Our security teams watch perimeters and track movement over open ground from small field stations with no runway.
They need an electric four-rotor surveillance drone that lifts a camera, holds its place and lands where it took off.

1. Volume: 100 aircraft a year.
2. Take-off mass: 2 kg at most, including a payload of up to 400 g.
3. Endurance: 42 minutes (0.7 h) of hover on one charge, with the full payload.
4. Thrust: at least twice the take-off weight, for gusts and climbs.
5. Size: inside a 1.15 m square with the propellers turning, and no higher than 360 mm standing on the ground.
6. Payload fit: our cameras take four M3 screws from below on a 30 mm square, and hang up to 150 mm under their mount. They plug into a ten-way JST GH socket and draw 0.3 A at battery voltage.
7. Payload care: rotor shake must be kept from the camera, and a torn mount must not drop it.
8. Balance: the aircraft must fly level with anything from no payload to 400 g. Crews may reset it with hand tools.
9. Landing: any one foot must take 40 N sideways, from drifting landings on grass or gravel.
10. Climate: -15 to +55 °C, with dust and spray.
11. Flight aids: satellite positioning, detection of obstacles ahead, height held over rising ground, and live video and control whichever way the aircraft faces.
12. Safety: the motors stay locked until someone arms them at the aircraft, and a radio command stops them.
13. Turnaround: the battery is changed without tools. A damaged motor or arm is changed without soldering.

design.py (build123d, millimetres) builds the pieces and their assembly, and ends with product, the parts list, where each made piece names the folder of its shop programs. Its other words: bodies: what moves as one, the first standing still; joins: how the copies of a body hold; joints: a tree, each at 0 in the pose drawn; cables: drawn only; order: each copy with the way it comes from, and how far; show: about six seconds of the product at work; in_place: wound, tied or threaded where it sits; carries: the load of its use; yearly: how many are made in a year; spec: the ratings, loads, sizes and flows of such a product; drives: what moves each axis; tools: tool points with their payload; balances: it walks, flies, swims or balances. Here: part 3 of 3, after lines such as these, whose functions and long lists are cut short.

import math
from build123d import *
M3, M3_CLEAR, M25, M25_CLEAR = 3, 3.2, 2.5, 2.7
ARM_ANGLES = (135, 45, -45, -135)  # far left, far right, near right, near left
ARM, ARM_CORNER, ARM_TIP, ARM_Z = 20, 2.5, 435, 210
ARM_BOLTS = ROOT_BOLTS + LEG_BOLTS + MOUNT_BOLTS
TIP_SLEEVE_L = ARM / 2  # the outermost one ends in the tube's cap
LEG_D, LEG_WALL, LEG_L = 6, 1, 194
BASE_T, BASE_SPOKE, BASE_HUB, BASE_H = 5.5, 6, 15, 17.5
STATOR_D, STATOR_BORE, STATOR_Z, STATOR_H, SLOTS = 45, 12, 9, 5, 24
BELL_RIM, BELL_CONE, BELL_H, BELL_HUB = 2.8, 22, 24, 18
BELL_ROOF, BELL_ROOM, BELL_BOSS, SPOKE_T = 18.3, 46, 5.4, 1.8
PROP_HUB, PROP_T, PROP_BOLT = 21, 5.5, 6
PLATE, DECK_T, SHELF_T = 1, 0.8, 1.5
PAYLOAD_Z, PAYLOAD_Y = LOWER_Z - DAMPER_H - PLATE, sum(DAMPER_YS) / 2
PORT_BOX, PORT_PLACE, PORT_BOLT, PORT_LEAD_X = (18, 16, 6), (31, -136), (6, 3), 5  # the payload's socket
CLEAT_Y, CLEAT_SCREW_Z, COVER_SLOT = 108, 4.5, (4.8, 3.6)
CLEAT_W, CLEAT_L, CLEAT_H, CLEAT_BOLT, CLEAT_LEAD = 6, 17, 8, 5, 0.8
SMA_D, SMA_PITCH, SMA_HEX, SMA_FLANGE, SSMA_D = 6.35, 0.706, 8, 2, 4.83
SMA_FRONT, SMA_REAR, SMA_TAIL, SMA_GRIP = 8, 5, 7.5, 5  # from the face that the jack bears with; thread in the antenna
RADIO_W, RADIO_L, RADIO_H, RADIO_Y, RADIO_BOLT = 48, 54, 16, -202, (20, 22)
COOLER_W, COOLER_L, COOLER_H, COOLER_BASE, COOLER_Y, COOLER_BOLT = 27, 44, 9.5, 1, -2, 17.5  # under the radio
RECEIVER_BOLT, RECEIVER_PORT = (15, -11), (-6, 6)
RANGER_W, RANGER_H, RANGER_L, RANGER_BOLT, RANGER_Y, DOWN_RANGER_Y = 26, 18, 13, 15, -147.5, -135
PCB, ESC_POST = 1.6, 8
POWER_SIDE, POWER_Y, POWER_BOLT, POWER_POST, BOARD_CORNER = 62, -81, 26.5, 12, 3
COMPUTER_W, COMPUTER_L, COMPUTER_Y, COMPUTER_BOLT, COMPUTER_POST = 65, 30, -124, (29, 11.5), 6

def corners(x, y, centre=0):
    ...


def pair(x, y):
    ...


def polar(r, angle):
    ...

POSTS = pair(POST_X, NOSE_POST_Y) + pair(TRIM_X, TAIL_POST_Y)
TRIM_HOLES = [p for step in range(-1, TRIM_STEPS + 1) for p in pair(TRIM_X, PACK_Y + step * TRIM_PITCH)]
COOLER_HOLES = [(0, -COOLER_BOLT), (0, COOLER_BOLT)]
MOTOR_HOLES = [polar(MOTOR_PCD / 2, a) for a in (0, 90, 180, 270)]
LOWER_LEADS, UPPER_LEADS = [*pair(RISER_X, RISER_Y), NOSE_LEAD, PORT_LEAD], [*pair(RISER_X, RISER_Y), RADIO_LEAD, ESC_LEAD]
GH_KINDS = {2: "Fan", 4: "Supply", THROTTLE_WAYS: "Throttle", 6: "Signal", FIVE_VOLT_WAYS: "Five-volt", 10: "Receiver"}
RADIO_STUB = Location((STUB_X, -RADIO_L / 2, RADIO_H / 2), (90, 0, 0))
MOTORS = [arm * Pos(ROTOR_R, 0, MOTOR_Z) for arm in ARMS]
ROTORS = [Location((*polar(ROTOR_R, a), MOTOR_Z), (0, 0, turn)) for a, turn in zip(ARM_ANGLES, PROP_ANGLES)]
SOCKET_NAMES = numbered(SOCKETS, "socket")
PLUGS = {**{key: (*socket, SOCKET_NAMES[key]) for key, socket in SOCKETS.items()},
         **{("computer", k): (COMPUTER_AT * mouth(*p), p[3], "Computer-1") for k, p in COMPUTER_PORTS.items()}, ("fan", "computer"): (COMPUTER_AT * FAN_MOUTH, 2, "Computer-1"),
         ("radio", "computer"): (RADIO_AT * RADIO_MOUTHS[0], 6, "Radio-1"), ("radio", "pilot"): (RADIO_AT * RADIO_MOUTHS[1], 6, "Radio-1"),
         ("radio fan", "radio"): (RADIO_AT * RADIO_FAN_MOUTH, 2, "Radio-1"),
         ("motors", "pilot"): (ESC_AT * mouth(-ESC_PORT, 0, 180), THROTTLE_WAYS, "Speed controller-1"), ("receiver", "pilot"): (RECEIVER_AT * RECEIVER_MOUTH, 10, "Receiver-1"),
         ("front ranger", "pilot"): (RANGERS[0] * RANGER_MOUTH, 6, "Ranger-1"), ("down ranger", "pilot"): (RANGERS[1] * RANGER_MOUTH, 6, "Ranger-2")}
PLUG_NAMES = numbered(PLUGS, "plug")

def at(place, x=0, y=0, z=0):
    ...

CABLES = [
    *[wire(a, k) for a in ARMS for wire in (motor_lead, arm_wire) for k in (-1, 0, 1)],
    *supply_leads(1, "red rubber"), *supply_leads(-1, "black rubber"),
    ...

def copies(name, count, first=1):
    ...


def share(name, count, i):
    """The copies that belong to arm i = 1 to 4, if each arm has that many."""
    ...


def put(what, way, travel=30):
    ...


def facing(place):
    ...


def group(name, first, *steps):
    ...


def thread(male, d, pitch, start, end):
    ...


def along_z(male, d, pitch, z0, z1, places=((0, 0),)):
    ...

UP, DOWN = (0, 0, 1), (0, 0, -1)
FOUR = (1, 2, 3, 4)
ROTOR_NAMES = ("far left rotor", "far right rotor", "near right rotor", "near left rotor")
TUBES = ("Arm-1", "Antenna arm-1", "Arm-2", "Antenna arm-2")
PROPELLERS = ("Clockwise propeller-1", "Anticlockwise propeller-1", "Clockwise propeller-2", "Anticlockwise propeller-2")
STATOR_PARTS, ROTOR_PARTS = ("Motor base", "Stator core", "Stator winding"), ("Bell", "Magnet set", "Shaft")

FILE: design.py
LOWER_GROMMETS, UPPER_GROMMETS = copies("Plate grommet", len(LOWER_LEADS)), copies("Deck grommet", len(UPPER_LEADS))
TRIM_NUTS = copies("Trim nut", len(TRIM_HOLES))
WEBS = ["Hub core-1", *copies("Tail keel", 2), *copies("Nose keel", 2)]


def plug_in(unit):
    return [put(PLUG_NAMES[key], facing(place), 5) for key, (place, *_) in PLUGS.items() if key[0] == unit]


def sockets_of(board):
    return [name for key, name in SOCKET_NAMES.items() if key[0] == board]


def sleeves_of(i):
    return [*share("Arm sleeve", len(ARM_BOLTS) - 1, i), f"Tip sleeve-{i}"]


def arm_steps(i):
    out, beside = polar(1, ARM_ANGLES[i - 1]), polar(1, ARM_ANGLES[i - 1] + 90)
    washers, screws = share("Backing washer", 4, i), share("Backing screw", 4, i)
    steps = [group(f"motor {i}", [f"{part}-{i}" for part in STATOR_PARTS + ROTOR_PARTS], put(f"Motor mount-{i}", DOWN), put(share("Motor screw", 4, i), DOWN)),
             group(f"leg {i}", f"Leg socket-{i}", put(f"Leg-{i}", DOWN), put(f"Foot-{i}", DOWN))]
    fittings = [put(f"Leg block-{i}", out, 110), put(f"Tip insert-{i}", out, 30), put(f"Root insert-{i}", -Vector(out), 45),
                put(sleeves_of(i), UP), put(f"Arm socket-{i}", beside, 10),
                put(washers[:2], UP), put(screws[:2], UP), put(washers[2:], DOWN), put(screws[2:], DOWN),
                put(f"@motor {i}", UP), put(share("Mount bolt", 2, i), UP, 45), put(f"Motor plug-{i}", beside, 10),
                put(f"@leg {i}", DOWN), put(share("Leg screw", 2, i), DOWN)]
    if i % 2 == 0:
        steps.append(group(f"holder {i}", f"Antenna holder-{i // 2}", put(f"SMA nut-{i // 2}", UP), put(f"SMA jack-{i // 2}", DOWN)))
        fittings.append(put(f"@holder {i}", DOWN))
    return [*steps, group(f"arm {i}", TUBES[i - 1], *fittings)]


def arm_joins(i):
    root, block, tip = f"Root insert-{i}", f"Leg block-{i}", f"Tip insert-{i}"
    return [*[[c, TUBES[i - 1], "glue"] for c in (*sleeves_of(i), f"Arm socket-{i}", root, block, tip)],
            *[[c, insert, "glue"] for c, insert in zip(sleeves_of(i), (root, root, block, block, None, tip)) if insert],
            [f"Leg-{i}", f"Leg socket-{i}", "glue"], [f"Foot-{i}", f"Leg-{i}", "glue"], [f"Cable tie-{i}", "Hub core-1", "tie"],
            [f"Motor plug-{i}", f"Arm socket-{i}", "press"], [f"Motor plug-{i + 4}", "Speed controller-1", "press"]]  # held by their sprung contacts


def made(folder, material, finish, **more):
    return {"folder": folder, "material": material, "finish": finish, **more}


def bought(name, finish, grams, **more):
    return {"bought": name, "finish": finish, "grams": grams, **more}


def spacer(name, grams, *threads):
    return bought(f"{name}, aluminium", ANODISED, grams, material="aluminium 6061-T6", threads=[t for listed in threads for t in listed])


FRAME = "aluminium 6061-T6"
LAMINATE = "phenolic laminate"
WOVEN, MATT, ANODISED = "#242426 plastic", "#2b2b2c paint", "black anodised"
DARK, GOLD, IVORY = "#19191a plastic", "brass", "#e6e0d0 plastic"
# Screws without a lock nut, and the SMA nuts, take medium threadlocker. The screws in the arms take 0.6 N m: 1,000 N each, on the ends of the sleeves.
STAINLESS = {"ISO7380 M3x10": ("Leg screw",), "ISO7380 M3x8": ("Mount bolt", "Tray screw"), "ISO7380 M3x6": ("Hub bolt",), "ISO10642 M3x8": ("Motor screw",),
             "ISO7089 M3": ("Backing washer", "Tray washer"), "ISO10511 M3": ("Bracket nut",), "ISO4032 M2.5": ("Computer nut",)}
# Screws that back a sleeve, or hold only boards, sensors and standoffs, are of anodised aluminium
LIGHT = {"ISO7380 M3x10": (0.26, "Guard screw"), "ISO7380 M3x8": (0.22, "Bracket bolt"), "ISO7380 M3x5": (0.17, "Board bolt", "Backing screw", "Controller screw"),
         "ISO7380 M3x6": (0.19, "Deck screw", "Shelf screw", "Standoff screw", "Cover screw"), "ISO7380 M3x6 with thread lock patch": (0.19, "Cleat screw", "Radio screw"),
         "ISO7380 M2.5x6": (0.12, "Receiver screw", "Computer screw", "Ranger screw", "Socket screw", "Cooler screw")}
MOTOR = "brushless outrunner motor 4505, 24N28P, 280 rpm/V, 25 V 260 W, balanced"
RANGER = "laser ranger 12 m, 5 V 0.4 W"
COOLER = "heat sink 25 x 25 with fan 5 V 0.4 W and thermal adhesive"
RADIO_COOLER = "low heat sink 27 x 44 with fan 12 V 0.4 W, 7 K/W"

product = {
    "name": "Surveillance quadcopter, 2 kg",
    "yearly": 100,
    "pieces": {
        "Lower plate": made("lower_plate", FRAME, ANODISED),
        "Upper plate": made("upper_plate", FRAME, ANODISED),
        "Payload plate": made("payload_plate", FRAME, ANODISED),
        "Receiver shelf": made("receiver_shelf", LAMINATE, WOVEN),
        "Arm": made("arm", FRAME, ANODISED),
        "Antenna arm": made("antenna_arm", FRAME, ANODISED),
        "Root insert": made("root_insert", "PA12", DARK),
        "Tip insert": made("tip_insert", "PA12", DARK),
        "Leg block": made("leg_block", "PA12", DARK),
        "Hub core": made("hub_core", "PA12", DARK),
        "Tail keel": made("tail_keel", "PA12", DARK),
        "Nose keel": made("nose_keel", "PA12", DARK),
        "Antenna holder": made("antenna_holder", "PA12", DARK),
        "Board guard": made("board_guard", "PA12", DARK),
        "Battery tray": made("battery_tray", "PA12", DARK),
        "Cover": made("cover", "PA12", MATT),
        "Foot": made("foot", "rubber EPDM", "#d01428 rubber"),
        "Battery pad": made("battery_pad", "rubber EPDM", "black rubber"),
        "Cover cleat": made("cover_cleat", "aluminium 6061-T6", "aluminium", threads=[*along_z(False, M3, 0.5, 0, CLEAT_H, [(0, -CLEAT_BOLT), (0, CLEAT_BOLT)]),
                            thread(False, M3, 0.5, (-CLEAT_W / 2, 0, CLEAT_SCREW_Z), (CLEAT_W / 2, 0, CLEAT_SCREW_Z))]),
        "Ranger bracket": made("ranger_bracket", "aluminium 5052-H32", "aluminium"),
        "Leg socket": made("leg_socket", "aluminium 6061-T6", ANODISED),
        "Motor mount": made("motor_mount", "aluminium 6061-T6", ANODISED),
        "Propeller plate": made("propeller_plate", "aluminium 6061-T6", "aluminium"),
        "Controller carrier": made("controller_carrier", "brass C260", "brass"),
        "Power board": made("power_board", "FR4", "green plastic"),
        "Flight controller": made("flight_controller", "FR4", "green plastic"),

        "Leg": bought(f"pultruded carbon fibre tube {LEG_D} x {LEG_D - 2 * LEG_WALL}, cut to {LEG_L}", WOVEN, 4.7, material="carbon fibre"),  # epoxy insulates it from its socket
        "Motor base": bought(MOTOR, ANODISED, 9.5, material="aluminium 7075-T6", threads=along_z(False, M3, 0.5, 0, BASE_T, MOTOR_HOLES)),
        "Stator core": bought(MOTOR, "#2d3a33 paint", 20, material="electrical steel M270-35A"),
        "Stator winding": bought(MOTOR, "copper", 13.5, material="copper"),
        "Bell": bought(MOTOR, ANODISED, 16.5, material="aluminium 6061-T6", threads=along_z(False, M3, 0.5, BELL_ROOF, BELL_H, pair(PROP_BOLT, 0))),
        "Magnet set": bought(MOTOR, "nickel", 7.5),
        "Shaft": bought(MOTOR, "stainless steel", 3.4, material="stainless steel 420"),
        "Clockwise propeller": bought("carbon propeller 18 x 6.1 inch, clockwise", "#2a2a2c plastic", 26),
        "Anticlockwise propeller": bought("carbon propeller 18 x 6.1 inch, anticlockwise", "#2a2a2c plastic", 26),
        "Speed controller": bought("four-channel brushless speed controller, 25.2 V, 4 x 20 A, with current and speed limits, conformal coated", "#1c2733 plastic", 18),
        "Computer": bought("single-board computer 65 x 30, 5 V 4 W, conformal coated", "green plastic", 13),
        "Heat sink": bought(COOLER, ANODISED, 7.5, material="aluminium 6063-T6"),
        "Fan": bought(COOLER, DARK, 3.5),
        "Radio": bought("data and video radio 2.4 GHz, 12 V 6 W, base-cooled aluminium case, low-power standby", ANODISED, 50, material="aluminium 6061-T6",
                        threads=[*along_z(False, M3, 0.5, 0, 6, corners(*RADIO_BOLT)), *along_z(False, M25, 0.45, 0, 6, [(x, COOLER_Y + y) for x, y in COOLER_HOLES]),
                                 thread(True, SSMA_D, SMA_PITCH, at(RADIO_STUB), at(RADIO_STUB, z=4))]),
        "Radio sink": bought(RADIO_COOLER, ANODISED, 6.5, material="aluminium 6063-T6"),
        "Radio fan": bought(RADIO_COOLER, DARK, 3.5),
        "Stub antenna": bought("stub antenna 2.4 GHz, SSMA", DARK, 1, threads=along_z(False, SSMA_D, SMA_PITCH, 0, 5)),
        "Receiver": bought("NavIC and GPS receiver with compass, safety button and buzzer, 5 V 0.5 W", "#2e2e30 plastic", 17,
                           threads=along_z(False, M25, 0.45, 0, 6, pair(*RECEIVER_BOLT))),
        "Satellite antenna": bought("helical GNSS antenna L1/L5, SMA", DARK, 20, threads=along_z(False, SMA_D, SMA_PITCH, SMA_FRONT - SMA_GRIP, SMA_FRONT)),
        "Link antenna": bought("mushroom antenna 2.4 GHz, SMA", DARK, 9, threads=along_z(False, SMA_D, SMA_PITCH, 0, -SMA_GRIP)),
        "SMA jack": bought("SMA bulkhead jack, front mount", GOLD, 2.5,
                           threads=[*along_z(True, SMA_D, SMA_PITCH, -SMA_FLANGE, -SMA_FRONT), *along_z(True, SMA_D, SMA_PITCH, 0, SMA_REAR)]),
        "SMA nut": bought("SMA nut 1/4-36", GOLD, 0.4, threads=along_z(False, SMA_D, SMA_PITCH, 0, SMA_FLANGE)),
        "Ranger": bought(RANGER, DARK, 4.8, threads=along_z(False, M25, 0.45, 0, 5, pair(RANGER_BOLT, 0))),
        "Ranger lens": bought(RANGER, "chrome", 0.2),
        "Battery": bought("Li-ion battery pack 6S1P of semi-solid pouch cells, 22.2 V 6 Ah, 5 C lasting, 10 C (60 A) for 10 s, with 80 A fuse, protection board and thermistor",
                          "#23262e plastic", 490),  # 272 Wh/kg
        "Battery strap": bought("hook-and-loop strap 16 x 300", "black fabric", 2.9, material="fabric"),
        "Cable tie": bought("cable tie 2.5 x 100, trimmed", DARK, 0.1, material="PA6"),
        "Power socket": bought("XT60 board socket, 60 A", "#e0b018 plastic", 3.5),  # the inlet is upright with pins, the outlet lies flat with sleeves
        "Power plug": bought("XT60 plug, 60 A", "#e0b018 plastic", 3.5),
        "Motor plug": bought("MR30 plug, three poles, 30 A peak", DARK, 1.2),
        "Arm socket": bought("MR30 panel socket, three poles, 30 A peak", DARK, 1),
        "Radio plug": bought("polarised supply plug, two poles, 5 A", "#b5261c plastic", 1.5),
        "Payload socket": bought("panel socket JST GH, ten ways, with two leads", DARK, 1.8, threads=along_z(False, M25, 0.45, 0, -PORT_BOX[2], pair(*PORT_BOLT))),
        **{f"{GH_KINDS[ways]} socket": bought(f"JST GH socket SM{ways:02}B-GHS-TB", IVORY, grams) for ways, grams in ((4, 0.15), (5, 0.18), (6, 0.2), (7, 0.23), (10, 0.3))},
        **{f"{GH_KINDS[ways]} plug": bought(f"JST GH plug GHR-{ways:02}V-S", IVORY, grams) for ways, grams in ((2, 0.05), (4, 0.07), (5, 0.09), (6, 0.1), (7, 0.11), (10, 0.15))},
        "Plate grommet": bought(f"grommet 10 x 12 x {PLATE}", "black rubber", 0.25, material="rubber EPDM"),
        "Deck grommet": bought(f"grommet 10 x 12 x {DECK_T}", "black rubber", 0.25, material="rubber EPDM"),
        "Payload damper": bought("gimbal damper ball 13 x 14, for 350 g", "black rubber", 1.4, material="silicone"),
        "Anti-drop pin": bought("anti-drop pin 3 x 23 for gimbal dampers", DARK, 0.3, material="PA6"),
        "Pin cap": bought("lock cap 9 for an anti-drop pin", DARK, 0.07, material="PA6"),
        "Rubber mount": bought("hollow ball mount 14 x 9 for flight controllers, 30 Shore A, 0.12 N/mm", "#2f5fa8 rubber", 0.35, material="silicone"),
        "Arm sleeve": spacer("round standoff M3 x 20, 5 across", 0.68, along_z(False, M3, 0.5, 0, ARM)),
        "Tip sleeve": spacer("round standoff M3 x 10, 5 across", 0.34, along_z(False, M3, 0.5, 0, TIP_SLEEVE_L)),
        "Deck standoff": spacer("hexagon standoff M3 x 20", 0.85, along_z(False, M3, 0.5, 0, ARM)),
        "Power standoff": spacer("hexagon standoff M3 x 12", 0.5, along_z(False, M3, 0.5, 0, POWER_POST)),
        "Board spacer": spacer("hexagon standoff M3 x 8", 0.35, along_z(False, M3, 0.5, 0, ESC_POST)),
        "Computer standoff": spacer("hexagon standoff M2.5 x 6, male and female", 0.27, along_z(False, M25, 0.45, 1, COMPUTER_POST), along_z(True, M25, 0.45, 0, -4)),
        **{name: {"bought": "CLINCH M3"} for name in ("Trim nut", "Payload nut")},
        "Carrier standoff": {"bought": "STANDOFF M3x4"},
        "Shelf insert": {"bought": "INSERT M3x4"},
        "Propeller screw": {"bought": "ISO4762 M3x12", "finish": "blackened steel"},  # black stainless
        **{name: {"bought": size, "finish": "stainless steel"} for size, names in STAINLESS.items() for name in names},
        **{name: bought(size, ANODISED if name == "Cover screw" else "aluminium", grams, material="aluminium 7075-T6") for size, (grams, *names) in LIGHT.items() for name in names},
    },
    "bodies": {"frame": ["Lower plate-1"],
               **{name: [*(f"{piece}-{i}" for piece in (*ROTOR_PARTS, "Propeller plate")), PROPELLERS[i - 1], *share("Propeller screw", 2, i)] for i, name in zip(FOUR, ROTOR_NAMES)}},
    "joins": [*[join for i in FOUR for join in arm_joins(i)],
              *[[c, plate, "glue"] for c in WEBS for plate in ("Lower plate-1", "Upper plate-1")],  # elastic epoxy, on abraded and degreased faces
              *[[c, "Controller carrier-1", "press"] for c in copies("Carrier standoff", 4)],
              *[[f"Antenna holder-{n}", f"Antenna arm-{n}", "glue"] for n in (1, 2)],
              ["Shelf insert-1", "Cover-1", "press"],  # knurled, and melted in
              *[[c, "Lower plate-1", "press"] for c in TRIM_NUTS], *[[c, "Payload plate-1", "press"] for c in copies("Payload nut", 4)],  # knurled, and clinched after anodising
              ["Heat sink-1", "Computer-1", "glue"], *[[f"Power socket-{n}", "Power board-1", "solder"] for n in (1, 2)],
              ["Radio plug-1", "Radio-1", "press"], *[[f"Power plug-{n}", f"Power socket-{n}", "press"] for n in (1, 2)],  # held by their sprung contacts
              *[[name, "Flight controller-1" if key[0] == "pilot" else "Power board-1", "solder"] for key, name in SOCKET_NAMES.items()],
              *[[PLUG_NAMES[key], host, "press"] for key, (*_, host) in PLUGS.items()],  # each has a latch
              *[[c, "Lower plate-1", "snap"] for c in LOWER_GROMMETS], *[[c, "Upper plate-1", "snap"] for c in UPPER_GROMMETS],
              *[[c, held, "snap"] for c in copies("Rubber mount", 4) for held in ("Upper plate-1", "Controller carrier-1")],
              *[[c, plate, "snap"] for c in copies("Payload damper", 4) for plate in ("Lower plate-1", "Payload plate-1")],
              *[join for n in FOUR for join in ([f"Anti-drop pin-{n}", f"Payload damper-{n}", "press"], [f"Pin cap-{n}", f"Anti-drop pin-{n}", "snap"])],
              *[[c, "Battery tray-1", "glue"] for c in copies("Battery pad", 2)],
              *[[c, held, "tie"] for c in copies("Battery strap", 2) for held in ("Battery-1", "Battery tray-1")]],  # drawn tight through a buckle and closed by hook and loop
    "joints": [{"name": name, "type": "hinge", "on": "frame", "moves": name, "at": list(at(rotor, z=STATOR_Z)), "axis": [0, 0, sense]}
               for name, rotor, sense in zip(ROTOR_NAMES, ROTORS, (-1, 1, -1, 1))],
    # 280 rpm/V is 0.034 N m an ampere. The pack turns the propeller at 4,100 rpm with 0.33 N m and 10 A, for 15 N; it speeds up with 0.5 N m at 15 A.
    "drives": [{"joint": name, "by": [f"Stator core-{i}", f"Magnet set-{i}"], "rated": 0.33, "peak": 0.5, "speed": 4100 * 6} for i, name in zip(FOUR, ROTOR_NAMES)],
    "tools": [{"on": "Payload plate-1", "at": [0, PAYLOAD_Y, PAYLOAD_Z], "payload_kg": 0.4}],
    "carries": [{"on": ["Payload plate-1"], "newtons": 4}],
    "balances": True,  # it flies
    "cables": CABLES,
    "order": [
        *[step for i in FOUR for step in arm_steps(i)],
        group("power board", "Power board-1", put("Power socket-1", DOWN), put(["Power socket-2", *sockets_of("power")], UP)),
        group("flight controller", "Flight controller-1", put(sockets_of("pilot"), UP)),
        group("carrier", "Controller carrier-1", put(copies("Carrier standoff", 4), DOWN)),
        group("speed controller", "Speed controller-1", *plug_in("motors")),
        group("computer", "Computer-1", put(["Heat sink-1", "Fan-1"], DOWN), *plug_in("fan")),
        group("deck", "Upper plate-1", put(UPPER_GROMMETS, UP), put(copies("Cover cleat", 4), UP), put(copies("Cleat screw", 8), DOWN),
              put(copies("Board spacer", 4), DOWN), put(copies("Board bolt", 4), UP),
              put(copies("Rubber mount", 4) + copies("Computer standoff", 4), UP), put(copies("Computer nut", 4), DOWN),
              put("Ranger bracket-1", UP), put(copies("Bracket bolt", 2), UP), put(copies("Bracket nut", 2), DOWN)),
        group("shelf", "Receiver shelf-1", put("Receiver-1", UP), put(copies("Receiver screw", 2), DOWN), *plug_in("receiver")),
        group("cover", "Cover-1", put("Shelf insert-1", UP), put("@shelf", (0, 1, 0), 60), put("Shelf screw-1", UP),
              put("SMA nut-3", DOWN), put("SMA jack-3", UP), put("Satellite antenna-1", UP)),
        group("radio", "Radio-1", put("Radio plug-1", (0, 1, 0)), *plug_in("radio")),
        group("payload plate", "Payload plate-1", put(copies("Payload nut", 4), UP)),
        group("tray", "Battery tray-1", put(copies("Battery pad", 2), DOWN)),

        # The webs are bonded and the arms screwed between the plates in a flat jig. Each arm comes out sideways by its four screws, its tie and its plug.
        {"put": ["Lower plate-1"]}, put(LOWER_GROMMETS + TRIM_NUTS, UP), put(WEBS, UP),
        put(copies("Deck standoff", len(POSTS)), UP), put(copies("Deck screw", len(POSTS)), DOWN),
        put(copies("Power standoff", 4) + ["Payload socket-1"], DOWN), put(copies("Standoff screw", 4) + copies("Socket screw", 2), UP),
        put(["Ranger-2", "Ranger lens-2"], DOWN), put(copies("Ranger screw", 2, 3), UP), *plug_in("down ranger"),
        *[put(f"@arm {i}", UP, 240) for i in FOUR], put(copies("Hub bolt", 8), DOWN),
        put("@deck", UP), put(copies("Hub bolt", 8, 9) + copies("Deck screw", len(POSTS), len(POSTS) + 1), UP),
        put("@speed controller", DOWN, 40), put(copies("Board bolt", 4, 5), DOWN), put(copies("Motor plug", 4, 5), DOWN, 10),
        {"put": copies("Cable tie", 4), "in_place": "tied"},
        put("@power board", DOWN), put("Power plug-2", (0, 1, 0), 9), *plug_in("power"), put("Board guard-1", DOWN, 40), put(copies("Guard screw", 4), DOWN),
        put("@radio", (0, -1, 0), 80), put(copies("Radio screw", 4), DOWN),
        put(["Radio sink-1", "Radio fan-1"], DOWN), put(copies("Cooler screw", 2), DOWN), *plug_in("radio fan"),
        put(["Ranger-1", "Ranger lens-1"], (0, -1, 0)), put(copies("Ranger screw", 2), (0, 1, 0)),
        put("@computer", UP, 40), put(copies("Computer screw", 4), UP),
        put("@carrier", UP), put("@flight controller", UP), put(copies("Controller screw", 4), UP),
        *plug_in("pilot"), *plug_in("computer"), *plug_in("front ranger"),
        put(copies("Payload damper", 4), DOWN), put("@payload plate", DOWN), put(copies("Anti-drop pin", 4), UP), put(copies("Pin cap", 4), DOWN),
        put("@tray", DOWN), put(copies("Tray washer", 4), DOWN), put(copies("Tray screw", 4), DOWN),
        put("@cover", UP, 50), put(["Cover screw-1", "Cover screw-3"], (-1, 0, 0)), put(["Cover screw-2", "Cover screw-4"], (1, 0, 0)),
        put(copies("Link antenna", 2), DOWN), put("Stub antenna-1", (0, -1, 0)),
        put("Battery-1", DOWN), {"put": copies("Battery strap", 2), "in_place": "wound"}, put("Power plug-1", DOWN),
        put(PROPELLERS, UP), put(copies("Propeller plate", 4), UP), put(copies("Propeller screw", 8), UP),
    ],
    "show": [{"move": dict(zip(ROTOR_NAMES, turns)), "seconds": seconds, "steady": True} for turns, seconds in (
        ((180, 180, 180, 180), 1), ((1080, 1080, 1080, 1080), 1.5), ((2160, 2160, 1800, 1800), 1.3), ((3240, 2880, 2880, 2520), 1.3), ((3960, 3600, 3600, 3240), 1.2))],
    # Loads: full thrust, and what the payload weighs at it.
    # A hover at 2 kg takes 145 W for the motors and 23 W for the rest; 0.7 h of it leave 12% in the pack.
    "spec": {"grams": 1600, "volts": 22.2, "watts": 168, "run_hours": 0.7,
             "loads": [*[{"on": f"Motor mount-{i}", "newtons": 15, "way": UP, "at": list(at(m))} for i, m in zip(FOUR, MOTORS)],
                       {"on": "Payload plate-1", "newtons": 12, "way": DOWN, "at": [0, PAYLOAD_Y, PAYLOAD_Z]}]},
}
